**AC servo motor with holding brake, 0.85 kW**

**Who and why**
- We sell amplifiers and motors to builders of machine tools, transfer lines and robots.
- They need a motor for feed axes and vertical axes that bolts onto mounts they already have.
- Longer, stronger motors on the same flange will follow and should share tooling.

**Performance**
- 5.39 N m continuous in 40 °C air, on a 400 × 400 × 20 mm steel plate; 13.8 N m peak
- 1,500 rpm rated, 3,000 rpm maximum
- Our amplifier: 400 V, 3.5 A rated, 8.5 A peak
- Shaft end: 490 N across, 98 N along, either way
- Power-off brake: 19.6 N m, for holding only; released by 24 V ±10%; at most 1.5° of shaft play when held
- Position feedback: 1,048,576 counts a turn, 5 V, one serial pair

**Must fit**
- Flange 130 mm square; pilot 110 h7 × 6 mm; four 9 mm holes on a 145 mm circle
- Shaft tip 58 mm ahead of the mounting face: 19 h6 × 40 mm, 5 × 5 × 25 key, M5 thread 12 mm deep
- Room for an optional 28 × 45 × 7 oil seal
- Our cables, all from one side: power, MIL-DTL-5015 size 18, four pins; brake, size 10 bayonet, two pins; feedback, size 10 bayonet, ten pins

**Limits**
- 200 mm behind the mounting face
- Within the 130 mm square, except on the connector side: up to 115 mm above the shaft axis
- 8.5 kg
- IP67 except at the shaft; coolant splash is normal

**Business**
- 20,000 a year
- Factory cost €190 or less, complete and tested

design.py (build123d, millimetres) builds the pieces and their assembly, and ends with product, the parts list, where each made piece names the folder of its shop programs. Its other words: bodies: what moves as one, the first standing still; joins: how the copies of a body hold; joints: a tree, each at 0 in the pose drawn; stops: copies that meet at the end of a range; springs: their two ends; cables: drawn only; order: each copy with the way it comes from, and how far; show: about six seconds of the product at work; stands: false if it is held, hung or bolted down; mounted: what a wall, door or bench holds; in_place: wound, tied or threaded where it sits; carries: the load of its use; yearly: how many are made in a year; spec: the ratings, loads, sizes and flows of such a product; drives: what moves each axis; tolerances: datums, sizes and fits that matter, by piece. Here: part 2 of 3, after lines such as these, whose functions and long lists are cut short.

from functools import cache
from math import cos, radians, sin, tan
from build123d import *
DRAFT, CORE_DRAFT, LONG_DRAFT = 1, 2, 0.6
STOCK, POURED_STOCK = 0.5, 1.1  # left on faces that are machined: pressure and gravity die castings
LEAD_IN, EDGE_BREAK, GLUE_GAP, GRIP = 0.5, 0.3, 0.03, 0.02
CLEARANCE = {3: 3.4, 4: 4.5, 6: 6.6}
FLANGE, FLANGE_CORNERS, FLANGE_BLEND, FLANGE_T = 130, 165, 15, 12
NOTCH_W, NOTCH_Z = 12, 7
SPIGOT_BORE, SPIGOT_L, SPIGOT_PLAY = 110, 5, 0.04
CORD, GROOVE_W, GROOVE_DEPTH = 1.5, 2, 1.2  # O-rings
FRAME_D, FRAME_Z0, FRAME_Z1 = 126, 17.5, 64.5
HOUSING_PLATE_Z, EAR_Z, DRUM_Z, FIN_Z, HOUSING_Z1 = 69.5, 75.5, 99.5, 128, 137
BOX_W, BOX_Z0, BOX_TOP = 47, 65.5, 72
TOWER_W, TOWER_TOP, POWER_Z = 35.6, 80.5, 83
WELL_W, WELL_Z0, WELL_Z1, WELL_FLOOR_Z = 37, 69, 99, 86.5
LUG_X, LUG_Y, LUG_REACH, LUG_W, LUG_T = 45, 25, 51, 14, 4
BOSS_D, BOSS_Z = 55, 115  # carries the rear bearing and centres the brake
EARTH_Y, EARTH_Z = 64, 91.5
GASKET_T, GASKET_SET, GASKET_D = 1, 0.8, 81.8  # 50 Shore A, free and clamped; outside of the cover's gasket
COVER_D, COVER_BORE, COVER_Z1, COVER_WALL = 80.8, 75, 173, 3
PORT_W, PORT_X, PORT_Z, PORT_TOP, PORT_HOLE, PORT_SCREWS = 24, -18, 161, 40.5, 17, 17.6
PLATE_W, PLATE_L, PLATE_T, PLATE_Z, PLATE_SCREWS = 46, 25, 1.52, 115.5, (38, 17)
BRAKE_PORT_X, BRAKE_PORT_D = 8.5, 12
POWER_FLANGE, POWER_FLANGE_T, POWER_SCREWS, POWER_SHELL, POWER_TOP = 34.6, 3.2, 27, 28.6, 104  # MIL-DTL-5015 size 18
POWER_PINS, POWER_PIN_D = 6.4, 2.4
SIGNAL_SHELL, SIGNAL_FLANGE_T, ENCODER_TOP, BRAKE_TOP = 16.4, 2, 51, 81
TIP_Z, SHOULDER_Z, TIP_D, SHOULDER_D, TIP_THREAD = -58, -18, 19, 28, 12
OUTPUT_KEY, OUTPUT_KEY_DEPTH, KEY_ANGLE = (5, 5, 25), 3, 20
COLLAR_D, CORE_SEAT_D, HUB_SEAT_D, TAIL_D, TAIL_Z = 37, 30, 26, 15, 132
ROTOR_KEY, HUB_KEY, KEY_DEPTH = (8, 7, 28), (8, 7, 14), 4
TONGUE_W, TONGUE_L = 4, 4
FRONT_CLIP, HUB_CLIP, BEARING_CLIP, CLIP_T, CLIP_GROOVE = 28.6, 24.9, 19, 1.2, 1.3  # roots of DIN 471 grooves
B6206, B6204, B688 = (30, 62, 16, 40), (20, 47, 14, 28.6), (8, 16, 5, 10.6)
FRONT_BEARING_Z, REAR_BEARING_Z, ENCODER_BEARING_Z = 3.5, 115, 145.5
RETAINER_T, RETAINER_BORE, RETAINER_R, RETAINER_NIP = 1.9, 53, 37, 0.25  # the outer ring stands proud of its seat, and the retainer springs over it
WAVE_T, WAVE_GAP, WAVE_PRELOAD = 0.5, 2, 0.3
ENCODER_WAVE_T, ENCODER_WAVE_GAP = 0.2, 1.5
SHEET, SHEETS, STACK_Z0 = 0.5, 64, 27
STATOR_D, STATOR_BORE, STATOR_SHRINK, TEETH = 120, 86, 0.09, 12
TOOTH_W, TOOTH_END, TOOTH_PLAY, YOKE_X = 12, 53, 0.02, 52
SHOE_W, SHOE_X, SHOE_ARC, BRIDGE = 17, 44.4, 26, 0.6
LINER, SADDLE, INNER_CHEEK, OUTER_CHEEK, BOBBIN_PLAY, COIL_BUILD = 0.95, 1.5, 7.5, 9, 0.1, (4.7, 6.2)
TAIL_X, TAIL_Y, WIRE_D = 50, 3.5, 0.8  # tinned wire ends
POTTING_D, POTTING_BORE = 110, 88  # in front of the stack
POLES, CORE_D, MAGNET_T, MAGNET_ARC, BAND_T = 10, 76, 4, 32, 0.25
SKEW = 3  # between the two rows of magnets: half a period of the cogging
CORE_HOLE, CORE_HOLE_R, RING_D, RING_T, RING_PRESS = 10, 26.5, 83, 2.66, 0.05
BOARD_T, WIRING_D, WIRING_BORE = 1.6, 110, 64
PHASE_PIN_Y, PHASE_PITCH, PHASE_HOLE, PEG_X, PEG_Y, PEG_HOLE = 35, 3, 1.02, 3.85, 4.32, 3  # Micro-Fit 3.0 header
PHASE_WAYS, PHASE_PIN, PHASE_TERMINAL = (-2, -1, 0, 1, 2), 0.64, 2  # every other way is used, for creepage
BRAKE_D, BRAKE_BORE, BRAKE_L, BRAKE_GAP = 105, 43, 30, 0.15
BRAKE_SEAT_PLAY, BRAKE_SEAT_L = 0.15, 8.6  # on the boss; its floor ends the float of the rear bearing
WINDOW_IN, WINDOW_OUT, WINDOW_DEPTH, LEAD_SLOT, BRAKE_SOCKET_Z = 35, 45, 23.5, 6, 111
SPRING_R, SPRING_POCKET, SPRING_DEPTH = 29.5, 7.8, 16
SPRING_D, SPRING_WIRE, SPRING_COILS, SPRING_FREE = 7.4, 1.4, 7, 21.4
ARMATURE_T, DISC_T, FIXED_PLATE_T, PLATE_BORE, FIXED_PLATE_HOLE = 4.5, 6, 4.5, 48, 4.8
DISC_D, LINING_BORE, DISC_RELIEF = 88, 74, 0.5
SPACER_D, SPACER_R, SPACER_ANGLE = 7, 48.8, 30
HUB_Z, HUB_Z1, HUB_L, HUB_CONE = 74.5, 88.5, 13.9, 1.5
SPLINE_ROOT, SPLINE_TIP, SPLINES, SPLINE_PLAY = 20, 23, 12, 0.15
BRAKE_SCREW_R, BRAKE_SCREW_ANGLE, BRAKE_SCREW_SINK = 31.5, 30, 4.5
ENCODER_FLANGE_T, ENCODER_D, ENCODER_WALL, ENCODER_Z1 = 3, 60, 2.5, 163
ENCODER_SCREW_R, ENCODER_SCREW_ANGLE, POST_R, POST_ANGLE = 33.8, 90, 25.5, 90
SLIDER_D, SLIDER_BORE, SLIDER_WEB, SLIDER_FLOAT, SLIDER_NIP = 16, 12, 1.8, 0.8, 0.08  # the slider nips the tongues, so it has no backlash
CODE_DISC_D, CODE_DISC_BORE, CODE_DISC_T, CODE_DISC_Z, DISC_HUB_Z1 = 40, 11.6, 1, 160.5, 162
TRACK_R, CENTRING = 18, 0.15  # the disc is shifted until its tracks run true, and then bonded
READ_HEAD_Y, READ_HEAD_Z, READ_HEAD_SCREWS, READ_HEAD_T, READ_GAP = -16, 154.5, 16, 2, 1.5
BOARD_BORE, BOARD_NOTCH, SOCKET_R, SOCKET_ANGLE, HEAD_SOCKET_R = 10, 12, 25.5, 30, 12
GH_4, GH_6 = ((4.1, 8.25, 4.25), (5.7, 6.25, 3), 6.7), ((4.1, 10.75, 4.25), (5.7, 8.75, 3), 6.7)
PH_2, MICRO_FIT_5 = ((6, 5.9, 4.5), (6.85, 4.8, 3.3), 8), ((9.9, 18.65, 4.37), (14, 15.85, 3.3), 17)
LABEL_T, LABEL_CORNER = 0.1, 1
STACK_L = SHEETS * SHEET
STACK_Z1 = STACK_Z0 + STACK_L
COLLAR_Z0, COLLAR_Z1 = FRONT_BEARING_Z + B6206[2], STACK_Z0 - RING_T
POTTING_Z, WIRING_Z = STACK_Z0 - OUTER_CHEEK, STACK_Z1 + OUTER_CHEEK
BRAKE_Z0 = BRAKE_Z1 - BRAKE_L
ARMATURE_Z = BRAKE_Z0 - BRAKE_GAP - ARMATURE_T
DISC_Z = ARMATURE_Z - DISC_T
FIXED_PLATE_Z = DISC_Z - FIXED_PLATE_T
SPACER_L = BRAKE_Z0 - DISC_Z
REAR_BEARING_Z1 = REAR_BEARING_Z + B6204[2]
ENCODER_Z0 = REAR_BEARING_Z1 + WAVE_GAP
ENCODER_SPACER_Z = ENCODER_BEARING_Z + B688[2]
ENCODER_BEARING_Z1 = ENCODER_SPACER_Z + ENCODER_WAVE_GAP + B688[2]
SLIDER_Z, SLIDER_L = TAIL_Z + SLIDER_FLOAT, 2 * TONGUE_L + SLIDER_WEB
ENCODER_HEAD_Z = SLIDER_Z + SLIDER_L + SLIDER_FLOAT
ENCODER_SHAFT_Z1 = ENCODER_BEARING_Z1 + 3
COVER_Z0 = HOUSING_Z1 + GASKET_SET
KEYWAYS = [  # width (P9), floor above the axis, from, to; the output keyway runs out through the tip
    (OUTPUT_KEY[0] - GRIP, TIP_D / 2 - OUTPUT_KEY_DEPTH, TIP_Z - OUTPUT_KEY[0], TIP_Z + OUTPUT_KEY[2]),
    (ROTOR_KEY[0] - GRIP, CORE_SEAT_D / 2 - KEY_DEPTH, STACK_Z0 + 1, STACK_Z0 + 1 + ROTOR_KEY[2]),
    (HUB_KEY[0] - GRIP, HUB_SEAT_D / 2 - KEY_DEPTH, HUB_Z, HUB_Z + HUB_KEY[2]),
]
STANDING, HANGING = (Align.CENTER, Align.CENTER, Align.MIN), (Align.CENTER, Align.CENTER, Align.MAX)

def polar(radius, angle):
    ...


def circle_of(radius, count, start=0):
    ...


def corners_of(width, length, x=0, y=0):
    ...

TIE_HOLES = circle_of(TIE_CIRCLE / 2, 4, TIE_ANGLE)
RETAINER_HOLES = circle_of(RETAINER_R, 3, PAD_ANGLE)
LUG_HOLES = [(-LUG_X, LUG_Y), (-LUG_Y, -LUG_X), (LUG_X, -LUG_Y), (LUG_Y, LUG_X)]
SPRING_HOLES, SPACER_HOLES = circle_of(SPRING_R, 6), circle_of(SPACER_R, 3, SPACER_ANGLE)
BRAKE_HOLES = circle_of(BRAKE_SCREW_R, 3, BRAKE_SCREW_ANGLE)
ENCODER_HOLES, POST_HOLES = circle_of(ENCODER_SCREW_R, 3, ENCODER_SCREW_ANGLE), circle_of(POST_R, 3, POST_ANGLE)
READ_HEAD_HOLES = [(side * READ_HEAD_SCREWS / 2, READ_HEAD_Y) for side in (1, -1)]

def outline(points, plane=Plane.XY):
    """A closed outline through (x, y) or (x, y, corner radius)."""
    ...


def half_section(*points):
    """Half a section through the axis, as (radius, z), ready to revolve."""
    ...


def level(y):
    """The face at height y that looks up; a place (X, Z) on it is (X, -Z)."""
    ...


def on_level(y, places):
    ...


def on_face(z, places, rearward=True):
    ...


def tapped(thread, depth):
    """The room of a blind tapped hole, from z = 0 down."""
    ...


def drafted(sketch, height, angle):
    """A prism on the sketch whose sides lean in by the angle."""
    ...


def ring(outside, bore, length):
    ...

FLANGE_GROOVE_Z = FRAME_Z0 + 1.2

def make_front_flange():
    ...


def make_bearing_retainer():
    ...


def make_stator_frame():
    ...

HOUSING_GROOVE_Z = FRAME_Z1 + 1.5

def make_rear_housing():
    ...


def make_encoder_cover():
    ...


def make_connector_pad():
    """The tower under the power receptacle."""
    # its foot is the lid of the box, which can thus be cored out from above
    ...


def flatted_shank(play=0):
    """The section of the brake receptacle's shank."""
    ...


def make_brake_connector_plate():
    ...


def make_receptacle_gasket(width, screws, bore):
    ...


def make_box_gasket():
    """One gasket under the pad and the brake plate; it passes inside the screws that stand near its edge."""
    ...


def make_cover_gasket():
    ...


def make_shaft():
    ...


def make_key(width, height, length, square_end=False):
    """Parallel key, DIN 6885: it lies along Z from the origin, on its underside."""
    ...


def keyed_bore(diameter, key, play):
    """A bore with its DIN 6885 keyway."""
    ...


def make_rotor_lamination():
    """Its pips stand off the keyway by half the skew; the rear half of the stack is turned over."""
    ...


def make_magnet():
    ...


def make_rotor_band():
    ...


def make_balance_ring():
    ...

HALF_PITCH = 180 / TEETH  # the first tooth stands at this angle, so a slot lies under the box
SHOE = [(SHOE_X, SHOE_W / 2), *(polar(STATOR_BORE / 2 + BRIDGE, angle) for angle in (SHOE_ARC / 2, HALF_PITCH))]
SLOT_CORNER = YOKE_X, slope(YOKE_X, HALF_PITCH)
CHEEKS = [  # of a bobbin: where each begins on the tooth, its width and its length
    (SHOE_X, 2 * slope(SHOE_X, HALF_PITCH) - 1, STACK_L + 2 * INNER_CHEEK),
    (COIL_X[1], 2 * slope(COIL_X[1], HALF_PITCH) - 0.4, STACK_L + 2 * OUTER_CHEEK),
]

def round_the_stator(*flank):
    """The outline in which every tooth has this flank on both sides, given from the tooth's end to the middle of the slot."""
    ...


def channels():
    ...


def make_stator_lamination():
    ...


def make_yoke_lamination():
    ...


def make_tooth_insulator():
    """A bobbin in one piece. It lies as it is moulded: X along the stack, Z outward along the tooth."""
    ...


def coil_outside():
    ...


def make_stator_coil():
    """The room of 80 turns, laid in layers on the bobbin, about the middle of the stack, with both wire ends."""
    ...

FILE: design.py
def make_stator_potting():
    """Resin round the coils, between the phases and along the frame, from the front ends of the outer cheeks, which stay bare, to the connection board."""
    with BuildPart() as pole:  # a wound bobbin
        add(coil_outside())
        for (x, width, length), thickness in zip(CHEEKS, (LINER, LINER + BOBBIN_PLAY)):
            with Locations((x + thickness / 2, 0, 0)):
                Box(thickness, width, length + 2 * BOBBIN_PLAY)
    with BuildPart() as potting:
        with BuildSketch(Plane.XY.offset(STACK_Z0)):
            add(channels())
            Circle(STATOR_D / 2, mode=Mode.INTERSECT)
            add(round_the_stator(SLOT_CORNER))
            add(round_the_stator((TOOTH_END, SHOE_W / 2), *SHOE), mode=Mode.SUBTRACT)
        extrude(amount=STACK_L)
        with Locations((0, 0, POTTING_Z)):
            add(ring(POTTING_D, POTTING_BORE, STACK_Z0 - POTTING_Z))
        with Locations((0, 0, STACK_Z1)):
            add(ring(STATOR_D, STATOR_BORE, WIRING_Z - STACK_Z1))
        with Locations((0, 0, STACK_Z0 + STACK_L / 2)):
            with PolarLocations(0, TEETH):
                add(pole.part, mode=Mode.SUBTRACT)
    return potting.part


TAIL_HOLE = WIRE_D + 0.3


def make_connection_board():
    with BuildPart() as board:
        with BuildSketch():
            Circle(WIRING_D / 2)
            Circle(WIRING_BORE / 2, mode=Mode.SUBTRACT)
            with PolarLocations(TAIL_X, TEETH, HALF_PITCH):
                with Locations((0, TAIL_Y), (0, -TAIL_Y)):
                    Circle(TAIL_HOLE / 2, mode=Mode.SUBTRACT)
            with Locations((0, PHASE_PIN_Y)):
                with GridLocations(PHASE_PITCH, 0, len(PHASE_WAYS), 1):
                    Circle(PHASE_HOLE / 2, mode=Mode.SUBTRACT)
                with Locations((PEG_X, PEG_Y), (-PEG_X, PEG_Y)):
                    Circle(PEG_HOLE / 2, mode=Mode.SUBTRACT)
        extrude(amount=BOARD_T)
    return board.part


# ---------------------------------------------------------------- brake

BRAKE_THREAD, SPACER_THREAD, HUB_BORE, HUB_KEY_PLAY = 8, 11, HUB_SEAT_D + 0.03, 0.04
BRAKE_SEAT_D, BRAKE_SOCKET_Y = BOSS_D + BRAKE_SEAT_PLAY, BRAKE_D / 2 - PH_2[0][0]


def brake_window_outline():
    """The coil's groove with the slot for its socket."""
    with BuildSketch() as window:
        Circle(WINDOW_OUT)
        Rectangle(LEAD_SLOT, BRAKE_D, align=(Align.CENTER, Align.MIN))
        Circle(WINDOW_IN, mode=Mode.SUBTRACT)
    return window.sketch


def make_brake_body():
    with BuildPart() as body:
        add(ring(BRAKE_D, BRAKE_BORE, BRAKE_L))
        with Locations((0, 0, BRAKE_L)):
            Hole(BRAKE_SEAT_D / 2, BRAKE_SEAT_L)
        extrude(brake_window_outline(), WINDOW_DEPTH, mode=Mode.SUBTRACT)
        with Locations(on_face(0, SPRING_HOLES, rearward=False)):
            Hole(SPRING_POCKET / 2, SPRING_DEPTH)
        with Locations(on_face(0, SPACER_HOLES, rearward=False)):
            add(tapped(4, SPACER_THREAD), mode=Mode.SUBTRACT)
        with Locations(on_face(BRAKE_L, BRAKE_HOLES)):
            add(tapped(4, BRAKE_THREAD), mode=Mode.SUBTRACT)
    return body.part


def make_brake_coil():
    """The potted coil; its tongue lies in the body's slot and carries the socket."""
    with BuildPart() as coil:
        with BuildSketch():
            Circle(WINDOW_OUT - 0.1)
            Rectangle(LEAD_SLOT - 0.2, BRAKE_SOCKET_Y, align=(Align.CENTER, Align.MIN))
            Circle(WINDOW_IN + 0.1, mode=Mode.SUBTRACT)
        extrude(amount=WINDOW_DEPTH - 1)
    return coil.part


def make_brake_spring():
    return ring(SPRING_D, SPRING_D - 2 * SPRING_WIRE, SPRING_DEPTH + BRAKE_GAP)


def make_brake_armature():
    with BuildPart() as armature:
        with BuildSketch() as plate:
            Circle(BRAKE_D / 2)
            with PolarLocations(SPACER_R + 5, 3, SPACER_ANGLE):  # rides on the spacers
                SlotCenterToCenter(10, SPACER_D + 0.4, mode=Mode.SUBTRACT)
            fillet([corner for corner in plate.vertices() if Vector(corner).length > BRAKE_D / 2 - 0.1 and abs(corner.Y) > 1], 2.4)
            Circle(PLATE_BORE / 2, mode=Mode.SUBTRACT)
        extrude(amount=ARMATURE_T)
    return armature.part


def make_brake_plate():
    with BuildPart() as fixed:
        with BuildSketch() as plate:
            Circle(DISC_D / 2 + 3)
            with Locations(SPACER_HOLES):
                Circle(7.5)
            fillet(plate.vertices(), 5)
            Circle(PLATE_BORE / 2, mode=Mode.SUBTRACT)
            with Locations(SPACER_HOLES):
                Circle(FIXED_PLATE_HOLE / 2, mode=Mode.SUBTRACT)
        extrude(amount=FIXED_PLATE_T)
    return fixed.part


def make_brake_spacer():
    return ring(SPACER_D, CLEARANCE[4] - 0.2, SPACER_L)


def spline_outline(play=0):
    with BuildSketch() as spline:
        Circle(SPLINE_ROOT + play)
        with PolarLocations(SPLINE_ROOT + play, SPLINES):
            RectangleRounded(2 * (SPLINE_TIP - SPLINE_ROOT), 5.5 + 2 * play, 1 + play)
        fillet([corner for corner in spline.vertices() if Vector(corner).length < SPLINE_ROOT + play + 0.01], 0.8 - play)
    return spline.sketch


HUB_LEAD_IN = [(SPLINE_ROOT - 0.5, HUB_L), (SPLINE_TIP + 0.5, HUB_L - HUB_CONE)]


def make_brake_hub():
    with BuildPart() as hub:
        with BuildSketch():
            add(spline_outline())
            add(keyed_bore(HUB_BORE, HUB_KEY, HUB_KEY_PLAY), mode=Mode.SUBTRACT)
        extrude(amount=HUB_L)
        revolve(half_section(*HUB_LEAD_IN, (HUB_LEAD_IN[-1][0], HUB_L)), Axis.Z, mode=Mode.SUBTRACT)
    return hub.part


def make_friction_disc(stock=0):
    """Both linings are faced to size, as the disc's thickness sets the brake's gap; a cone leads the hub in."""
    rim, lining, front, back = DISC_D / 2, LINING_BORE / 2, -stock, DISC_T + stock
    with BuildPart() as disc:
        revolve(half_section(
            (SPLINE_ROOT, DISC_RELIEF + 1), (SPLINE_TIP + 1, DISC_RELIEF), (lining - DISC_RELIEF, DISC_RELIEF), (lining + stock, front), (rim - 0.1, front),
            (rim, DISC_T / 2), (rim - 0.1, back), (lining + stock, back), (lining - DISC_RELIEF, DISC_T - DISC_RELIEF), (SPLINE_ROOT, DISC_T - DISC_RELIEF)), Axis.Z)
        add(drafted(spline_outline(SPLINE_PLAY), DISC_T, LONG_DRAFT), mode=Mode.SUBTRACT)
    return disc.part


# ---------------------------------------------------------------- encoder

ENCODER_FLANGE_Z1 = HOUSING_Z1 + ENCODER_FLANGE_T
ENCODER_TUBE_Z1 = ENCODER_BEARING_Z1 + 1.5
ENCODER_OUTSIDE = [
    (B6204[1] / 2 - LEAD_IN, ENCODER_Z0), ((B6204[1] - SPIGOT_PLAY) / 2, ENCODER_Z0 + LEAD_IN), ((B6204[1] - SPIGOT_PLAY) / 2, HOUSING_Z1),
    (COVER_BORE / 2 - 0.1, HOUSING_Z1), (COVER_BORE / 2 - 0.1, ENCODER_FLANGE_Z1),
]
ENCODER_SEAT = [
    (B688[1] / 2 + LEAD_IN, ENCODER_BEARING_Z - LEAD_IN), ((B688[1] + GLUE_GAP) / 2, ENCODER_BEARING_Z),
    ((B688[1] + GLUE_GAP) / 2, ENCODER_BEARING_Z1), (B688[1] / 2 - 1.5, ENCODER_BEARING_Z1),
]
POST_THREAD, PEDESTAL_THREAD = 6, 5


@cache
def encoder_casting():
    """The encoder's body as it leaves the die, which parts at the flange."""
    wall_r, spigot_r, seat_r = ENCODER_D / 2, B6204[1] / 2, B688[1] / 2
    roof_z = ENCODER_BEARING_Z - LEAD_IN
    with BuildPart() as casting:
        revolve(half_section(
            (spigot_r - 3.5, ENCODER_Z0 - STOCK), (spigot_r + 0.3, ENCODER_Z0 - STOCK), (spigot_r + STOCK, HOUSING_Z1 - STOCK), (COVER_BORE / 2 + 0.4, HOUSING_Z1 - STOCK),
            (COVER_BORE / 2 + 0.3, ENCODER_FLANGE_Z1), (wall_r + 0.4, ENCODER_FLANGE_Z1, 0.5), (wall_r, ENCODER_Z1),
            (wall_r - ENCODER_WALL + 0.5, ENCODER_Z1), (wall_r - ENCODER_WALL - 0.3, ENCODER_FLANGE_Z1 + 1, 1), (spigot_r - 0.6, ENCODER_FLANGE_Z1 + 1, 1),
            (spigot_r - 1, roof_z + 3, 2.5), (seat_r + 3.2, roof_z + 3, 1), (seat_r + 2.8, ENCODER_TUBE_Z1), (seat_r - 1.2, ENCODER_TUBE_Z1),
            (seat_r - 1.3, ENCODER_BEARING_Z1 - STOCK), (seat_r - 0.8, ENCODER_BEARING_Z1 - STOCK), (seat_r - 0.3, roof_z), (spigot_r - 4.1, roof_z, 1.5)), Axis.Z)
        post = outline([(POST_R - 3.8, -3.8, 3.6), (wall_r - 0.4, -3.8), (wall_r - 0.4, 3.8), (POST_R - 3.8, 3.8, 3.6)], Plane.XY.offset(ENCODER_FLANGE_Z1))
        with PolarLocations(0, 3, POST_ANGLE):
            add(drafted(post, ENCODER_Z1 - ENCODER_FLANGE_Z1, CORE_DRAFT))
        with Locations(on_face(roof_z + 1, READ_HEAD_HOLES)):  # pedestals of the read head
            Cone(3.5, 3.2, READ_HEAD_Z + STOCK - roof_z - 1, align=STANDING)
    return casting.part


def make_encoder_body():
    with BuildPart() as body:
        add(encoder_casting())
        revolve(half_section(
            *ENCODER_OUTSIDE, (COVER_D, ENCODER_FLANGE_Z1), (COVER_D, ENCODER_Z0 - 1), (0, ENCODER_Z0 - 1), (0, ENCODER_Z0)), Axis.Z, mode=Mode.SUBTRACT)
        revolve(half_section(*ENCODER_SEAT, (ENCODER_SEAT[-1][0], ENCODER_SEAT[0][1])), Axis.Z, mode=Mode.SUBTRACT)
        with Locations(on_face(HOUSING_Z1, ENCODER_HOLES)):
            Hole(CLEARANCE[3] / 2, ENCODER_FLANGE_T + 1)
        with Locations(on_face(ENCODER_Z1, POST_HOLES)):
            add(tapped(3, POST_THREAD), mode=Mode.SUBTRACT)
        with Locations(on_face(READ_HEAD_Z, READ_HEAD_HOLES)):
            Cylinder(4, 2 * STOCK, align=STANDING, mode=Mode.SUBTRACT)
            add(tapped(3, PEDESTAL_THREAD), mode=Mode.SUBTRACT)
    return body.part


ENCODER_SHAFT = [
    (B688[0] / 2 - 0.3, ENCODER_SHAFT_Z1), (B688[0] / 2, ENCODER_SHAFT_Z1 - 0.3), (B688[0] / 2, ENCODER_BEARING_Z), (B688[3] / 2 - 0.3, ENCODER_BEARING_Z),
    (B688[3] / 2 - 0.3, ENCODER_BEARING_Z - 0.8), (TAIL_D / 2, ENCODER_BEARING_Z - 0.8), (TAIL_D / 2, ENCODER_HEAD_Z - TONGUE_L),
]
ENCODER_SHAFT_THREAD = 7


def make_encoder_shaft():
    with BuildPart() as shaft:
        revolve(half_section((0, ENCODER_SHAFT_Z1), *ENCODER_SHAFT, (0, ENCODER_HEAD_Z - TONGUE_L)), Axis.Z)
        with Locations([(side * (TONGUE_W + TAIL_D) / 2, 0, ENCODER_HEAD_Z - TONGUE_L) for side in (1, -1)]):
            Box(TAIL_D, 2 * TAIL_D, 2 * TONGUE_L, mode=Mode.SUBTRACT)
        with Locations((0, 0, ENCODER_SHAFT_Z1)):
            add(tapped(4, ENCODER_SHAFT_THREAD), mode=Mode.SUBTRACT)
    return shaft.part


def make_coupling_slider(slot=TONGUE_W - SLIDER_NIP):
    """The middle of an Oldham coupling: two slots at right angles, each with a lead-in, between hollow jaws that spring."""
    mouth = TONGUE_W / 2 + LEAD_IN
    with BuildPart() as slider:
        revolve(half_section((0, 0), (SLIDER_D / 2 - 0.1, 0), (SLIDER_D / 2, SLIDER_L / 2), (SLIDER_D / 2 - 0.1, SLIDER_L), (0, SLIDER_L)), Axis.Z)
        Box(2 * SLIDER_D, slot, 2 * TONGUE_L, mode=Mode.SUBTRACT)
        with Locations((0, 0, SLIDER_L)):
            Box(slot, 2 * SLIDER_D, 2 * TONGUE_L, mode=Mode.SUBTRACT)
        for plane, z, inward in ((Plane.YZ, 0, 1), (Plane.XZ, SLIDER_L, -1)):
            extrude(outline([(-mouth, z), (mouth, z), (0, z + inward * mouth)], plane), SLIDER_D, both=True, mode=Mode.SUBTRACT)
        for z, inward in ((0, 1), (SLIDER_L, -1)):
            with BuildSketch(Plane.XY.offset(z)):
                Circle(SLIDER_BORE / 2)
            extrude(amount=inward * TONGUE_L, taper=DRAFT, mode=Mode.SUBTRACT)
    return slider.part


NOSE_R, PILOT_R, TABLE_R = B688[3] / 2 - 0.3, CODE_DISC_BORE / 2 - CENTRING, 11
DISC_HUB_NOSE = [(NOSE_R, ENCODER_BEARING_Z1), (NOSE_R, CODE_DISC_Z - 1.5), (TABLE_R, CODE_DISC_Z - 1.5), (TABLE_R, CODE_DISC_Z)]
DISC_HUB_PILOT = [(PILOT_R - 0.3, DISC_HUB_Z1), (PILOT_R, DISC_HUB_Z1 - 0.3), (PILOT_R, CODE_DISC_Z), (TABLE_R, CODE_DISC_Z)]
DISC_HUB_BORE = [(B688[0] / 2 + 0.015, ENCODER_BEARING_Z1), (B688[0] / 2 + 0.015, ENCODER_SHAFT_Z1 + 0.3), (CLEARANCE[4] / 2, ENCODER_SHAFT_Z1 + 0.3)]


def make_encoder_spacer():
    """It parts the inner rings, so that the spring between the outer rings preloads both bearings."""
    return ring(2 * NOSE_R, B688[0] + 0.1, ENCODER_WAVE_GAP)


def make_disc_hub():
    with BuildPart() as hub:
        revolve(half_section(*DISC_HUB_NOSE, *DISC_HUB_PILOT[-2::-1], (CLEARANCE[4] / 2, DISC_HUB_Z1), *DISC_HUB_BORE[::-1]), Axis.Z)
    return hub.part


def make_code_disc():
    return ring(CODE_DISC_D, CODE_DISC_BORE, CODE_DISC_T)


READ_HEAD_END = TRACK_R + 3


def make_read_head():
    with BuildPart() as head:
        with BuildSketch():
            SlotCenterToCenter(READ_HEAD_SCREWS, 6.4)
            with GridLocations(READ_HEAD_SCREWS, 0, 2, 1):
                Circle(1.6, mode=Mode.SUBTRACT)
        extrude(amount=READ_HEAD_T)
        with Locations((0, -READ_HEAD_END - READ_HEAD_Y, 0)):
            Box(9, 8.2, CODE_DISC_Z - READ_GAP - READ_HEAD_Z, align=(Align.CENTER, Align.MIN, Align.MIN))
    return head.part


BOARD_NOTCH_AT = 0, 1 - ENCODER_D / 2


def make_encoder_board():
    with BuildPart() as board:
        with BuildSketch():
            Circle(ENCODER_D / 2)
            Circle(BOARD_BORE / 2, mode=Mode.SUBTRACT)
            with Locations(POST_HOLES):
                Circle(1.6, mode=Mode.SUBTRACT)
            with Locations(BOARD_NOTCH_AT):  # for the leads of the read head
                Circle(BOARD_NOTCH / 2, mode=Mode.SUBTRACT)
        extrude(amount=BOARD_T)
    return board.part


# ---------------------------------------------------------------- connectors and labels

def make_plug(connector, grip=0):
    """As it sits in its socket, whose back stands at the origin and whose mouth looks along X."""
    socket, (deep, wide, high), mated = connector
    with BuildPart() as plug:
        with Locations((mated - deep / 2, 0, socket[2] / 2)):
            Box(deep, wide - 2 * grip, high)
    return plug.part


def make_socket(connector):
    with BuildPart() as socket:
        Box(*connector[0], align=(Align.MIN, Align.CENTER, Align.MIN))
        add(make_plug(connector, GRIP), mode=Mode.SUBTRACT)
    return socket.part


PHASE_SOCKET_Y, PHASE_AXIS = PHASE_PIN_Y - 1, MICRO_FIT_5[0][2] / 2
PHASE_PLACES = [Pos(0, PHASE_PITCH * way) for way in PHASE_WAYS]


def make_phase_pin():
    """A square pin of the header: up through the board, and forward into the plug."""
    x, half = PHASE_PIN_Y - PHASE_SOCKET_Y, PHASE_PIN / 2
    with BuildPart() as pin:
        bent = [(x - half, -3), (x + half, -3), (x + half, PHASE_AXIS - half), (8, PHASE_AXIS - half), (8, PHASE_AXIS + half), (x - half, PHASE_AXIS + half)]
        extrude(outline(bent, Plane.XZ), half, both=True)
    return pin.part


def phase_way():
    """The room of one terminal in the plug."""
    _, (deep, _, _), mated = MICRO_FIT_5
    with BuildPart() as way:
        with Locations((mated - deep / 2, 0, PHASE_AXIS)):
            Box(deep, PHASE_TERMINAL, PHASE_TERMINAL)
    return way.part


def make_phase_terminal():
    with BuildPart() as terminal:
        add(phase_way())
        add(make_phase_pin(), mode=Mode.SUBTRACT)
    return terminal.part


def make_phase_socket():
    with BuildPart() as socket:
        add(make_socket(MICRO_FIT_5))
        with Locations(PHASE_PLACES):
            add(make_phase_pin(), mode=Mode.SUBTRACT)
        with Locations([(PHASE_PIN_Y + PEG_Y - PHASE_SOCKET_Y, side * PEG_X) for side in (1, -1)]):
            Cylinder(PEG_HOLE / 2 - 0.1, 3, align=HANGING)
    return socket.part


def make_phase_plug():
    with BuildPart() as plug:
        add(make_plug(MICRO_FIT_5))
        with Locations(PHASE_PLACES):
            add(phase_way(), mode=Mode.SUBTRACT)
    return plug.part


POWER_HEIGHT = POWER_TOP - TOWER_TOP - GASKET_SET
POWER_INSERT = 8

def make_power_receptacle():
    """Box receptacle, MIL-DTL-5015 size 18, thread 1 1/8-18 UNEF."""
    crest, pitch, turns = POWER_SHELL / 2, 25.4 / 18, 11  # the thread is a row of rings
    top = POWER_HEIGHT - 2
    thread = [(r, top - (turns - k - share) * pitch) for k in range(turns) for r, share in ((crest - 0.8, 0), (crest, 0.45), (crest, 0.55))]
    with BuildPart() as receptacle:
        with BuildSketch():
            RectangleRounded(POWER_FLANGE, POWER_FLANGE, 3)
            with GridLocations(POWER_SCREWS, POWER_SCREWS, 2, 2):
                Circle(CLEARANCE[3] / 2, mode=Mode.SUBTRACT)
        extrude(amount=POWER_FLANGE_T)
        revolve(half_section(
            (0, -4), (12, -4), (12, 1), (crest - 0.8, 1), *thread, (crest - 0.8, top), (crest - 1.2, POWER_HEIGHT),
            (crest - 2.3, POWER_HEIGHT), (crest - 2.3, POWER_INSERT), (0, POWER_INSERT)), Axis.Z)
        with Locations((0, crest - 2.5, POWER_INSERT)):  # polarising key
            Box(2.4, 2, POWER_HEIGHT - POWER_INSERT - 1.5, align=STANDING)
        with GridLocations(POWER_PINS, POWER_PINS, 2, 2):
            Hole(POWER_PIN_D / 2)
    return receptacle.part


def make_power_contact():
    r = POWER_PIN_D / 2
    with BuildPart() as contact:
        revolve(half_section((0, -7), (r, -7), (r, POWER_HEIGHT - 3, r - 0.2), (0, POWER_HEIGHT - 3)), Axis.Z)
    return contact.part


def signal_shell(base, height, pins):
    """Shell of a size 10 bayonet receptacle, with its pins."""
    r = SIGNAL_SHELL / 2
    with BuildPart() as shell:
        revolve(half_section(
            (0, base), (r, base), (r, height - 4), (r - 0.6, height - 4), (r - 0.6, height - 2.2), (r, height - 2.2), (r, height - 0.5),
            (r - 0.5, height), (r - 1.5, height), (r - 1.5, base + 1), (0, base + 1)), Axis.Z)
        with Locations([(x, y, base + 1) for x, y in pins]):
            Cylinder(0.5, height - base - 2.5, align=STANDING)
        with Locations((0, r - 1.7, base + 1)):  # polarising key
            Box(1.5, 1.2, height - base - 2, align=STANDING)
    return shell.part


SIGNAL_TAIL = 5


def make_encoder_receptacle():
    with BuildPart() as receptacle:
        with BuildSketch():
            RectangleRounded(PORT_W - 0.4, PORT_W - 0.4, 2.5)
            with GridLocations(PORT_SCREWS, PORT_SCREWS, 2, 2):
                Circle(CLEARANCE[3] / 2, mode=Mode.SUBTRACT)
        extrude(amount=SIGNAL_FLANGE_T)
        Cylinder(7, SIGNAL_TAIL, align=HANGING)
        add(signal_shell(SIGNAL_FLANGE_T, ENCODER_TOP - PORT_TOP - GASKET_SET, circle_of(4.2, 8, 22.5) + circle_of(1.4, 2)))
    return receptacle.part


BRAKE_TAIL = 9


def make_brake_receptacle():
    with BuildPart() as receptacle:
        Cylinder(SIGNAL_SHELL / 2 + 1, 1.2, align=STANDING)
        extrude(flatted_shank(), BRAKE_TAIL, dir=(0, 0, -1))
        add(signal_shell(1.2, BRAKE_TOP - BOX_TOP - PLATE_T, circle_of(2.5, 2)))
    return receptacle.part


def make_receptacle_nut():
    with BuildPart() as nut:
        with BuildSketch():
            RegularPolygon(7.5, 6, major_radius=False)
            Circle(BRAKE_PORT_D / 2, mode=Mode.SUBTRACT)
        extrude(amount=3)
    return nut.part


def make_earth_lug():
    with BuildPart() as lug:
        with BuildSketch():
            Circle(4)
            Rectangle(3.6, 9, align=(Align.CENTER, Align.MIN))
            Circle(2.15, mode=Mode.SUBTRACT)
        extrude(amount=EARTH_LUG_T)
        with Locations((0, 7, 0)):
            Box(3.6, 4, 3, align=STANDING)
    return lug.part


def make_frame_label(length, width):
    """A blank self-adhesive label that lies on the frame's tube."""
    with BuildPart() as label:
        add(ring(FRAME_D + 2 * LABEL_T, FRAME_D, length))
        with BuildSketch(Plane.YZ):
            RectangleRounded(width, length, LABEL_CORNER, align=(Align.CENTER, Align.MIN))
        extrude(amount=FRAME_D, mode=Mode.INTERSECT)
    return label.part


def make_voltage_label():
    with BuildPart() as label:
        with BuildSketch():
            SlotOverall(26, 9)
        extrude(amount=LABEL_T)
    return label.part


# ---------------------------------------------------------------- standard parts

def make_inner_ring(bearing):
    bore, _, width, land = bearing
    return ring(land, bore, width)


def make_outer_ring(bearing):
    _, outside, width, land = bearing
    with BuildPart() as outer:
        add(ring(outside, land + 0.5, width))
        chamfer(outer.edges().filter_by(GeomType.CIRCLE).sort_by(SortBy.RADIUS)[-2:], 0.3)
    return outer.part


def make_o_ring(bore):
    with BuildPart() as o_ring:
        Torus((bore + CORD) / 2, CORD / 2)
    return o_ring.part


def make_circlip(root, back):
    """Retaining ring, DIN 471, as it sits in its groove."""
    with BuildPart() as clip:
        with BuildSketch():
            with Locations((0, back / 4)):
                Circle(root / 2 + 0.75 * back)
            with Locations([(side * 2.8, -root / 2 - 1.9) for side in (1, -1)]):
                Circle(2.1)
                Circle(1, mode=Mode.SUBTRACT)
            Circle(root / 2, mode=Mode.SUBTRACT)
            Rectangle(1.8, root, align=(Align.CENTER, Align.MAX), mode=Mode.SUBTRACT)
        extrude(amount=CLIP_T)
    return clip.part


def make_spiral_ring():
    """One turn of flat wire. It has no lugs, so it can be wound into its groove through the seal's seat."""
    with BuildPart() as clip:
        add(ring(FRONT_CLIP + 5.2, FRONT_CLIP, CLIP_T))
        Box(2, FRONT_CLIP, 3 * CLIP_T, align=(Align.CENTER, Align.MAX, Align.CENTER), mode=Mode.SUBTRACT)
    return clip.part


def make_wave_washer(bearing, width, thickness, gap):
    """Four waves on an outer ring; of its free height, a few tenths are drawn into what it presses on."""
    rise, rim = (gap + WAVE_PRELOAD - thickness) / 2, bearing[1] / 2 - 0.3
    edges = [
        Edge.make_spline([Vector(*polar(radius, angle), rise * (1 - cos(radians(4 * angle)))) for angle in range(0, 360, 9)], periodic=True)
        for radius in (rim - width, rim)
    ]
    with BuildPart() as washer:
        add(Solid.extrude(Face.make_surface_from_curves(*edges), (0, 0, thickness)))
    return washer.part


WASHER_T, LOCK_WASHER_T, EARTH_LUG_T = 0.5, 0.8, 0.8


def make_toothed_washer(outside, bore, thickness):
    return ring(outside, bore, thickness)  # its teeth, which cut through paint, are left out


HEADS = {("cap", 4): (7, 4, 3), ("cap", 6): (10, 6, 5), ("button", 4): (7.6, 2.2, 2.5), ("pan", 3): (5.6, 2.4, 3), ("pan", 4): (8, 3.1, 4.2)}


def make_screw(kind, d, length):
    head, height, key = HEADS[kind, d]
    crown = [(head / 2, height - d / 10), (head / 2 - d / 10, height)] if kind == "cap" else [(head / 2, height, height * 0.75)]
    with BuildPart() as screw:
        revolve(half_section((0, -length), (0.39 * d, -length), (d / 2, 0.11 * d - length), (d / 2, 0), (head / 2, 0), *crown, (0, height)), Axis.Z)
        with BuildSketch(Plane.XY.offset(height)):
            if kind == "pan":
                Rectangle(key, d / 5)
                Rectangle(d / 5, key)
            else:
                RegularPolygon(key / 2, 6, major_radius=False)
        extrude(amount=-0.55 * height, mode=Mode.SUBTRACT)
    return screw.part


# ---------------------------------------------------------------- the motor

AXIS_HEIGHT = FLANGE / 2
MOTOR = Plane((0, 0, AXIS_HEIGHT), x_dir=(0, 1, 0), z_dir=(1, 0, 0)).location
ROTOR = MOTOR * Rot(0, 0, KEY_ANGLE)
POWER_SEAT = MOTOR * on_level(TOWER_TOP + GASKET_SET, [(0, POWER_Z)])[0]
PAD_SEAT = MOTOR * on_level(BOX_TOP, [(0, POWER_Z)])[0]
PLATE_SEAT = MOTOR * on_level(BOX_TOP, [(0, PLATE_Z)])[0]
PORT_SEAT = MOTOR * on_level(PORT_TOP + GASKET_SET, [(PORT_X, PORT_Z)])[0]
EARTH_SEAT = MOTOR * on_level(EARTH_Y, [(0, EARTH_Z)])[0] * Rot(0, 0, 90)
SOCKET_SEAT = MOTOR * Rot(0, 0, SOCKET_ANGLE) * Pos(SOCKET_R - GH_4[0][0] / 2, 0, ENCODER_Z1 + BOARD_T)
HEAD_SOCKET_SEAT = MOTOR * Rot(0, 0, -90) * Pos(HEAD_SOCKET_R - GH_6[0][0] / 2, 0, ENCODER_Z1 + BOARD_T)
PHASE_SOCKET_SEAT = MOTOR * Rot(0, 0, 90) * Pos(PHASE_SOCKET_Y, 0, WIRING_Z + BOARD_T)
BRAKE_SOCKET_SEAT = MOTOR * Plane((-PH_2[0][2] / 2, BRAKE_SOCKET_Y, BRAKE_SOCKET_Z), x_dir=(0, 1, 0), z_dir=(1, 0, 0)).location
UNDER = Pos(0, 0, -(GASKET_T + GASKET_SET) / 2)
STATOR = MOTOR * Rot(0, 0, HALF_PITCH)
TOOTH_ANGLES = [HALF_PITCH + 360 * k / TEETH for k in range(TEETH)]
TOOTH_MIDDLES = [MOTOR * Rot(0, 0, angle) * Pos(0, 0, STACK_Z0 + STACK_L / 2) for angle in TOOTH_ANGLES]
BOBBIN = Plane((0, 0, 0), x_dir=(0, 0, 1), z_dir=(1, 0, 0)).location
ROTOR_SHEET_PLACES = [Pos(0, 0, STACK_Z0 + (k + 0.5) * SHEET) * Rot(0, 180 * (k >= SHEETS / 2), 0) * Pos(0, 0, -SHEET / 2) for k in range(SHEETS)]
MAGNET_PLACES = [Pos(0, 0, STACK_Z0 + row * STACK_L / 2) * Rot(0, 0, 360 * k / POLES + SKEW / 2 - row * SKEW) for row in (0, 1) for k in range(POLES)]
PORT_WASHERS = [PORT_SEAT * Pos(x, y, SIGNAL_FLANGE_T) for x, y in corners_of(PORT_SCREWS, PORT_SCREWS)]
PLATE_WASHERS = [PLATE_SEAT * Pos(x, y, PLATE_T) for x, y in corners_of(*PLATE_SCREWS)]
POWER_WASHERS = [POWER_SEAT * Pos(x, y, POWER_FLANGE_T) for x, y in corners_of(POWER_SCREWS, POWER_SCREWS)]


def at(z, frame=MOTOR):
    return frame * Pos(0, 0, z)


def screws(z, places, rearward=True):
    return [MOTOR * place for place in on_face(z, places, rearward)]


if __name__ == "__main__":
    stator_sheet, yoke_sheet, rotor_sheet = make_stator_lamination(), make_yoke_lamination(), make_rotor_lamination()
    insulator, coil, lock_washer = make_tooth_insulator(), make_stator_coil(), make_toothed_washer(6, 3.2, LOCK_WASHER_T)
    magnet, balance_ring, spring, spacer, contact = make_magnet(), make_balance_ring(), make_brake_spring(), make_brake_spacer(), make_power_contact()
    small_inner, small_outer, phase_pin, phase_terminal = make_inner_ring(B688), make_outer_ring(B688), make_phase_pin(), make_phase_terminal()
    frame_screw, long_screw, cover_screw = make_screw("cap", 6, 25), make_screw("cap", 4, 25), make_screw("cap", 4, 10)
    mounting_screw, button_screw = make_screw("cap", 4, 16), make_screw("button", 4, 8)
    pan_screw, power_screw, board_screw = make_screw("pan", 3, 8), make_screw("pan", 3, 20), make_screw("pan", 3, 6)
    tower_side = PAD_SEAT * Pos(-TOWER_W / 2, -2.5, PLATE_T) * Rot(0, DRAFT - 90, 0) * Rot(0, 0, -90)
    assembly = Compound(children=[
        MOTOR * make_front_flange(),  # Front flange-1
        MOTOR * make_stator_frame(),  # Stator frame-1
        MOTOR * make_rear_housing(),  # Rear housing-1
        MOTOR * make_encoder_cover(),  # Encoder cover-1
        *[place * frame_screw for place in screws(NOTCH_Z, TIE_HOLES, False) + screws(EAR_Z, TIE_HOLES)],  # Frame screw
        at(FLANGE_GROOVE_Z + GROOVE_W / 2) * make_o_ring(115),  # Front O-ring-1
        at(HOUSING_GROOVE_Z + GROOVE_W / 2) * make_o_ring(122.5),  # Rear O-ring-1
        at(FRONT_BEARING_Z) * make_outer_ring(B6206),  # Front bearing outer ring-1
        at(FRONT_BEARING_Z) * make_inner_ring(B6206),  # Front bearing inner ring-1
        at(FRONT_BEARING_Z - CLIP_T, ROTOR) * make_spiral_ring(),  # Front retaining ring-1
        at(COLLAR_Z0) * make_bearing_retainer(),  # Bearing retainer-1
        *[place * button_screw for place in screws(COLLAR_Z0 + RETAINER_T, RETAINER_HOLES)],  # Retainer screw, thread lock
        at(REAR_BEARING_Z) * make_outer_ring(B6204),  # Rear bearing outer ring-1
        at(REAR_BEARING_Z) * make_inner_ring(B6204),  # Rear bearing inner ring-1
        at(REAR_BEARING_Z1, ROTOR) * make_circlip(BEARING_CLIP, 2.6),  # Bearing circlip-1
        at(REAR_BEARING_Z1) * make_wave_washer(B6204, 3, WAVE_T, WAVE_GAP),  # Wave washer-1
        ROTOR * make_shaft(),  # Shaft-1
        ROTOR * Pos(0, KEYWAYS[0][1], TIP_Z) * make_key(*OUTPUT_KEY, square_end=True),  # Output key-1
        ROTOR * Pos(0, *KEYWAYS[1][1:3]) * make_key(*ROTOR_KEY),  # Rotor key-1
        ROTOR * Pos(0, *KEYWAYS[2][1:3]) * make_key(*HUB_KEY),  # Hub key-1
        *[at(z + RING_T, ROTOR) * Rot(180, 0, 0) * balance_ring for z in (COLLAR_Z1, STACK_Z1)],  # Balance ring
        *[ROTOR * place * rotor_sheet for place in ROTOR_SHEET_PLACES],  # Rotor lamination
        *[ROTOR * place * magnet for place in MAGNET_PLACES],  # Magnet
        at(STACK_Z0) * make_rotor_band(),  # Rotor band-1
        *[at(STACK_Z0 + k * SHEET, STATOR) * stator_sheet for k in range(SHEETS)],  # Stator lamination
        *[at(STACK_Z0 + k * SHEET, STATOR) * yoke_sheet for k in range(SHEETS)],  # Yoke lamination
        *[place * BOBBIN * insulator for place in TOOTH_MIDDLES],  # Tooth insulator
        *[place * coil for place in TOOTH_MIDDLES],  # Stator coil
        STATOR * make_stator_potting(),  # Stator potting-1
        at(WIRING_Z) * make_connection_board(),  # Connection board-1
        PHASE_SOCKET_SEAT * make_phase_socket(),  # Phase socket-1
        *[PHASE_SOCKET_SEAT * place * phase_pin for place in PHASE_PLACES],  # Phase pin
        PHASE_SOCKET_SEAT * make_phase_plug(),  # Phase plug-1
        *[PHASE_SOCKET_SEAT * place * phase_terminal for place in PHASE_PLACES[::2]],  # Phase terminal
        at(BRAKE_Z0) * make_brake_body(),  # Brake body-1
        at(BRAKE_Z0 + 1) * make_brake_coil(),  # Brake coil-1
        BRAKE_SOCKET_SEAT * make_socket(PH_2),  # Brake socket-1
        BRAKE_SOCKET_SEAT * make_plug(PH_2),  # Brake plug-1
        *[place * spring for place in screws(BRAKE_Z0 - BRAKE_GAP, SPRING_HOLES)],  # Brake spring
        at(ARMATURE_Z) * make_brake_armature(),  # Brake armature-1
        at(DISC_Z, ROTOR) * make_friction_disc(),  # Friction disc-1
        at(FIXED_PLATE_Z) * make_brake_plate(),  # Brake plate-1
        *[place * spacer for place in screws(DISC_Z, SPACER_HOLES)],  # Brake spacer
        *[place * long_screw for place in screws(FIXED_PLATE_Z, SPACER_HOLES, False)],  # Brake plate screw, thread lock
        *[place * mounting_screw for place in screws(HOUSING_Z1 - BRAKE_SCREW_SINK, BRAKE_HOLES)],  # Brake mounting screw, thread lock
        at(HUB_Z, ROTOR) * make_brake_hub(),  # Brake hub-1
        at(HUB_Z1, ROTOR) * make_circlip(HUB_CLIP, 3.1),  # Hub circlip-1
        at(SLIDER_Z, ROTOR) * make_coupling_slider(),  # Coupling slider-1
        MOTOR * make_encoder_body(),  # Encoder body-1
        *[place * pan_screw for place in screws(ENCODER_FLANGE_Z1, ENCODER_HOLES)],  # Encoder screw, thread lock
        *[at(z) * small_outer for z in (ENCODER_BEARING_Z, ENCODER_BEARING_Z1 - B688[2])],  # Encoder bearing outer ring
        *[at(z) * small_inner for z in (ENCODER_BEARING_Z, ENCODER_BEARING_Z1 - B688[2])],  # Encoder bearing inner ring
        at(ENCODER_SPACER_Z - WAVE_PRELOAD / 2) * make_wave_washer(B688, 1.2, ENCODER_WAVE_T, ENCODER_WAVE_GAP),  # Encoder wave washer-1
        at(ENCODER_SPACER_Z) * make_encoder_spacer(),  # Encoder spacer-1
        ROTOR * make_encoder_shaft(),  # Encoder shaft-1
        MOTOR * make_disc_hub(),  # Disc hub-1
        at(CODE_DISC_Z) * make_code_disc(),  # Code disc-1
        at(DISC_HUB_Z1) * button_screw,  # Disc screw, thread lock-1
        MOTOR * Pos(0, READ_HEAD_Y, READ_HEAD_Z) * make_read_head(),  # Read head-1
        *[place * board_screw for place in screws(READ_HEAD_Z + READ_HEAD_T, READ_HEAD_HOLES)],  # Read head screw, thread lock
        at(ENCODER_Z1) * make_encoder_board(),  # Encoder board-1
        *[place * board_screw for place in screws(ENCODER_Z1 + BOARD_T, POST_HOLES)],  # Board screw, thread lock
        SOCKET_SEAT * make_socket(GH_4),  # Encoder socket-1
        SOCKET_SEAT * make_plug(GH_4),  # Encoder plug-1
        HEAD_SOCKET_SEAT * make_socket(GH_6),  # Read head socket-1
        HEAD_SOCKET_SEAT * make_plug(GH_6),  # Read head plug-1
        at(COVER_Z0) * UNDER * make_cover_gasket(),  # Cover gasket-1
        *[place * cover_screw for place in screws(COVER_Z0 + LUG_T, LUG_HOLES)],  # Cover screw
        PORT_SEAT * UNDER * make_receptacle_gasket(PORT_W - 0.4, PORT_SCREWS, 15),  # Encoder receptacle gasket-1
        PORT_SEAT * make_encoder_receptacle(),  # Encoder receptacle-1
        *[at(LOCK_WASHER_T, place) * pan_screw for place in PORT_WASHERS],  # Encoder receptacle screw, thread lock
        MOTOR * level(BOX_TOP).location * UNDER * make_box_gasket(),  # Box gasket-1
        PAD_SEAT * make_connector_pad(),  # Connector pad-1
        PLATE_SEAT * make_brake_connector_plate(),  # Brake connector plate-1
        *[at(LOCK_WASHER_T, place) * pan_screw for place in PLATE_WASHERS],  # Plate screw
        PLATE_SEAT * Pos(BRAKE_PORT_X, 0, PLATE_T) * make_brake_receptacle(),  # Brake receptacle-1
        PLATE_SEAT * Pos(BRAKE_PORT_X, 0, -3) * make_receptacle_nut(),  # Brake receptacle nut-1
        POWER_SEAT * UNDER * make_receptacle_gasket(POWER_FLANGE, POWER_SCREWS, 26),  # Power receptacle gasket-1
        POWER_SEAT * make_power_receptacle(),  # Power receptacle-1
        *[POWER_SEAT * Pos(x, y) * contact for x, y in corners_of(POWER_PINS, POWER_PINS)],  # Power contact
        *[at(LOCK_WASHER_T, place) * power_screw for place in POWER_WASHERS],  # Power receptacle screw, thread lock
        *[place * lock_washer for place in PORT_WASHERS + PLATE_WASHERS + POWER_WASHERS],  # Lock washer
        EARTH_SEAT * make_toothed_washer(8, 4.3, WASHER_T),  # Earth washer-1
        at(WASHER_T, EARTH_SEAT) * make_earth_lug(),  # Earth lug-1
        at(WASHER_T + EARTH_LUG_T, EARTH_SEAT) * make_screw("pan", 4, 6),  # Earth screw-1
        at(27) * Rot(0, 0, 84) * make_frame_label(35, 23),  # Rating label-1
        at(23.5) * Rot(0, 0, 180) * make_frame_label(40, 20),  # Warning label-1
        tower_side * Pos(0, 4.6) * make_voltage_label(),  # Voltage label-1
    ])


def copies(name, count):
    return [f"{name}-{k + 1}" for k in range(count)]


def made(name, material, finish, **words):
    return {name: {"folder": name.lower().replace(" ", "_"), "material": material, "finish": finish, **words}}


def bought(name, what, **words):
    return {name: {"bought": what, **words}}


def world(x, y, z):
    """A point of the motor's frame in the product's."""
    return [z, x, y + AXIS_HEIGHT]


def lead(d, colour, *points):
    """A lead through (x, y, z, heading) in the motor's frame."""
    return {"d": d, "finish": f"{colour} plastic", "through": [["stator", world(x, y, z), [way[2], way[0], way[1]]] for x, y, z, way in points]}


def put(names, way, travel, **words):
    return {"put": [names] if isinstance(names, str) else names, "from": list(way), "travel": travel, **words}


def outward(angle):
    return 0, *polar(1, angle)


FRONT, REAR, ABOVE = (-1, 0, 0), (1, 0, 0), (0, 0, 1)
UP, DOWN, FORWARD, REARWARD = (0, 1, 0), (0, -1, 0), (0, 0, -1), (0, 0, 1)
STATOR_SHEETS, YOKE_SHEETS, ROTOR_SHEETS = copies("Stator lamination", SHEETS), copies("Yoke lamination", SHEETS), copies("Rotor lamination", SHEETS)
MAGNETS, INSULATORS, COILS = copies("Magnet", 2 * POLES), copies("Tooth insulator", TEETH), copies("Stator coil", TEETH)
LOCK_WASHERS, PHASE_PINS = copies("Lock washer", 12), copies("Phase pin", len(PHASE_WAYS))
CUP_Y, PIN, POWER_LEAD, LEAD_BEND = TOWER_TOP + GASKET_SET - 7, POWER_PINS / 2, 1.8, 5.6
BRAKE_CUP_Y, PORT_CUP_Y = BOX_TOP + PLATE_T - BRAKE_TAIL, PORT_TOP + GASKET_SET - SIGNAL_TAIL
ENCODER_LEAD_Z, GH_PITCH = ENCODER_Z1 + BOARD_T + GH_4[0][2] / 2, 1.25
BLACK = "#17181a paint"


def phase_lead(colour, cup, way, side, radius, front):
    """From a cup of the receptacle to a way of the plug. Its loop lies along the housing's wall, outside all that turns, and lets the receptacle lie beside the box."""
    plug_x, plug_y, plug_z, rear = PHASE_PITCH * way, PHASE_SOCKET_Y + MICRO_FIT_5[2], WIRING_Z + BOARD_T + PHASE_AXIS, front + 2 * LEAD_BEND
    (x, y), rise = polar(radius, 90 - 21 * side), max(LEAD_BEND, radius - plug_y)
    return lead(
        POWER_LEAD, colour, (cup[0], CUP_Y, cup[1], DOWN), (cup[0], radius + 7, rear, DOWN), (x, y, rear, (side * y, -side * x, 0)),
        (*polar(radius, 90 - 27 * side), front + LEAD_BEND, FORWARD), (x, y, front, (-side * y, side * x, 0)),
        (plug_x + side * rise, plug_y + rise, (front + plug_z) / 2, (-side, 0, 0)), (plug_x, plug_y, plug_z, DOWN))


def earth_lead():
    """It dips into the housing, so that its lug can be screwed down with the receptacle beside the box."""
    return lead(
        POWER_LEAD, "green", (-PIN, CUP_Y, POWER_Z + PIN, DOWN), (-PIN, 58, WELL_FLOOR_Z - 1.3, DOWN), (-10, 51, 81.5, (-1, 0, -0.6)), (-16.5, 58, 77.5, UP),
        (-16.5, EARTH_Y + 2, 84.5, REARWARD), (-9, EARTH_Y + 2, EARTH_Z, (1, 0, 0)))


def brake_lead(side):
    """Its loop in the box lets the plug go in while the plate is held beside it."""
    z = BRAKE_SOCKET_Z + side
    return lead(
        1.4, "yellow", (0, BRAKE_SOCKET_Y + PH_2[2], z, UP), (0, 62, z, UP), (-7.5, 68.5, z + 1, (-1, 0, 0.2)), (-15, 62, z + 3.5, (0, -1, 0.3)),
        (-8, 55.5, z + 5.5, (1, 0, 0)), (BRAKE_PORT_X + 2.5 * side, BRAKE_CUP_Y, PLATE_Z, UP))


def encoder_lead(colour, k):
    side, z = GH_PITCH * (k - 1.5), ENCODER_LEAD_Z
    mouth = Vector(SOCKET_R - GH_4[0][0] / 2 + GH_4[2], side).rotate(Axis.Z, SOCKET_ANGLE)
    return lead(
        0.8, colour, (mouth.X, mouth.Y, z, (*polar(1, SOCKET_ANGLE), 0)), (*polar(34 - 0.7 * side, SOCKET_ANGLE + 14), z, (*polar(1, SOCKET_ANGLE + 104), 0)),
        (0, 22 - side, z + 1, (-1, 0, 0)), (PORT_X - side, 28, z - 0.7, (0, 1, -0.3)), (PORT_X - side, PORT_CUP_Y, PORT_Z + 3, UP))


def read_head_lead(k):
    """Round the rim of the disc and through the board's notch."""
    x, rise_y = GH_PITCH * (k - 2.5), -READ_HEAD_END - 4.3
    return lead(
        0.6, "grey", (x, -READ_HEAD_END, READ_HEAD_Z + 2, DOWN), (x, rise_y, CODE_DISC_Z, REARWARD), (x, rise_y, ENCODER_Z1, REARWARD),
        (x, rise_y + 4, ENCODER_LEAD_Z, UP), (x, GH_6[0][0] / 2 - HEAD_SOCKET_R - GH_6[2], ENCODER_LEAD_Z, UP))


def fit(diameter, z, size, **words):
    """A round face about the axis, and its ISO 286 band."""
    return {"at": [0, -diameter / 2, z], "size": size, **words}


def station(radius, z, band):
    """A face across the axis, and how closely it stands to the first datum."""
    return {"at": [0, -radius, z], "place": band}


def flanks(width, *places, band=0.012, along=0):
    """Both faces of a tongue or slot, as (axis, z), so far along it from its middle."""
    return [{"at": [side * width / 2, along, z] if axis == "X" else [along, side * width / 2, z], "place": band} for axis, z in places for side in (1, -1)]


def drawing(datums, *features):
    return {"general": "ISO 2768-mK", "datums": datums, "features": list(features)}


product = {
    "name": "AC servo motor, 130 mm flange, 0.85 kW, 400 V, with brake and encoder",
    "yearly": 20000,
    "pieces": {
        **made("Front flange", "aluminium A356", "aluminium", inside=BLACK),  # black but for its turned faces, which are bright
        **made("Stator frame", "aluminium 6063-T6", BLACK),
        **made("Rear housing", "aluminium A380", BLACK),
        **made("Connector pad", "aluminium A380", BLACK),
        **made("Encoder cover", "aluminium A380", BLACK),
        **made("Brake connector plate", "steel DC01", "#2c2e30 paint"),
        **made("Bearing retainer", "steel DC01", "zinc steel"),
        **made("Shaft", "steel C45", "steel"),
        **made("Rotor lamination", "electrical steel M400-50A", "steel"),
        **made("Balance ring", "stainless steel 304", "stainless steel"),
        **made("Stator lamination", "electrical steel M400-50A", "steel"),
        **made("Yoke lamination", "electrical steel M400-50A", "steel"),
        **made("Tooth insulator", "PPS-GF40", "#e8e2d0 plastic"),
        **made("Connection board", "FR4", "green plastic"),
        **made("Brake body", "sintered steel", "blackened steel"),  # soft-magnetic iron powder without carbon
        **made("Brake spring", "spring steel", "steel"),
        **made("Brake armature", "mild steel S235", "steel"),
        **made("Friction disc", "bakelite", "#5a4630 plastic"),
        **made("Brake plate", "mild steel S235", "steel"),
        **made("Brake spacer", "stainless steel 303", "stainless steel"),
        **made("Brake hub", "sintered steel", "steel"),
        **made("Coupling slider", "PEEK", "#b9a88c plastic"),  # its flanks are greased
        **made("Encoder body", "aluminium A380", "aluminium"),
        **made("Encoder shaft", "stainless steel 303", "stainless steel"),
        **made("Encoder spacer", "stainless steel 303", "stainless steel"),
        **made("Disc hub", "aluminium 6061-T6", "aluminium"),
        **made("Encoder board", "FR4", "green plastic"),
        **made("Cover gasket", "rubber NBR", "black rubber"),
        **made("Box gasket", "rubber NBR", "black rubber"),
        **bought("Stator coil", "enamelled copper wire 0.56 mm, class F, 80 turns", material="copper", finish="copper", grams=20),
        **bought("Stator potting", "filled epoxy potting resin, class F, cured at 150 C", material="epoxy", finish="#3a3430 plastic", grams=93),
        **bought("Brake coil", "enamelled copper wire 0.355 mm, 1260 turns, potted: brake coil 24 V 10 W, 19.6 N m", material="copper", finish="copper", grams=295),
        **bought("Magnet", "NdFeB arc magnet N45SH, R42 x R38 x 32 deg x 16", material="steel", finish="nickel", grams=10.7),
        **bought("Rotor band", "glass-fibre banding tape in epoxy, 0.25", material="glass", finish="#c9b36a plastic", grams=4),
        **bought("Code disc", "glass encoder disc 40 x 11.6 x 1, reflective, 20 bit", material="glass", finish="chrome", grams=2.9),
        **bought("Read head", "reflective encoder read head, 20 bit, SPI, 3.3 V 50 mA, six leads", material="PA6", finish="black plastic", grams=1.2),
        **bought("Front bearing outer ring", "ball bearing 6206-2RS, 30 x 62 x 16, low-torque seals", material="steel", finish="steel", grams=140),
        **bought("Front bearing inner ring", "ball bearing 6206-2RS, 30 x 62 x 16, low-torque seals", material="steel", finish="steel", grams=60),
        # The 6204 and both 688 have low-torque seals too; balls and seals are left out
        **bought("Rear bearing outer ring", "BEARING 6204"),
        **bought("Rear bearing inner ring", "BEARING 6204"),
        **bought("Encoder bearing outer ring", "BEARING 688"),
        **bought("Encoder bearing inner ring", "BEARING 688"),
        **bought("Wave washer", "wave spring washer for a 47 bore, 0.5 thick, 3.8 free, 129 N at 2", material="spring steel", finish="blackened steel", grams=2, flexible=True),
        **bought("Encoder wave washer", "wave spring washer for a 16 bore, 0.2 thick, 1.8 free, 25 N at 1.5", material="spring steel", finish="blackened steel", grams=0.1, flexible=True),
        **bought("Front retaining ring", "spiral retaining ring for a 30 shaft, 1.2 thick", material="spring steel", finish="steel", grams=2.4, flexible=True),
        **bought("Bearing circlip", "circlip DIN 471 20 x 1.2", material="spring steel", finish="blackened steel", grams=1.3, flexible=True),
        **bought("Hub circlip", "circlip DIN 471 26 x 1.2", material="spring steel", finish="blackened steel", grams=2, flexible=True),
        **bought("Output key", "parallel key DIN 6885 AB 5 x 5 x 25", material="steel", finish="steel", grams=5),
        **bought("Rotor key", "parallel key DIN 6885 A 8 x 7 x 28", material="steel", finish="steel", grams=11),
        **bought("Hub key", "parallel key DIN 6885 A 8 x 7 x 14", material="steel", finish="steel", grams=5),
        **bought("Front O-ring", "ORING 115x1.5", material="rubber NBR"),
        **bought("Rear O-ring", "ORING 122.5x1.5", material="rubber NBR"),
        **bought("Power receptacle", "box receptacle MIL-DTL-5015 18-10P, 500 V 23 A", material="aluminium", finish="#3a3e3c paint", grams=24),
        **bought("Power contact", "box receptacle MIL-DTL-5015 18-10P, 500 V 23 A", material="brass", finish="nickel", grams=1),
        **bought("Power receptacle gasket", "flange gasket for a size 18 receptacle", material="rubber NBR", finish="black rubber", grams=0.8),
        **bought("Encoder receptacle gasket", "flange gasket for a CM10 receptacle", material="rubber NBR", finish="black rubber", grams=0.4),
        **bought("Encoder receptacle", "bayonet receptacle CM10-R10P, 10 pins, 3 A", material="zinc", finish="#34373a paint", grams=12),
        # The brake receptacle comes with an O-ring under its collar, which is left out
        **bought("Brake receptacle", "bayonet receptacle size 10, 2 pins, 5 A, jam nut", material="zinc", finish="#34373a paint", grams=9,
                 threads=[{"male": True, "d": BRAKE_PORT_D, "pitch": 0.75, "from": [0, 0, 0], "to": [0, 0, -BRAKE_TAIL]}]),

        **bought("Brake receptacle nut", "panel nut M12 x 0.75", material="brass", finish="nickel", grams=2,
                 threads=[{"male": False, "d": BRAKE_PORT_D, "pitch": 0.75, "from": [0, 0, 0], "to": [0, 0, 3]}]),
        **bought("Encoder socket", "header JST SM04B-GHS-TB, 4 ways, 1 A", material="PA6", finish="#e8e2d0 plastic", grams=0.2),
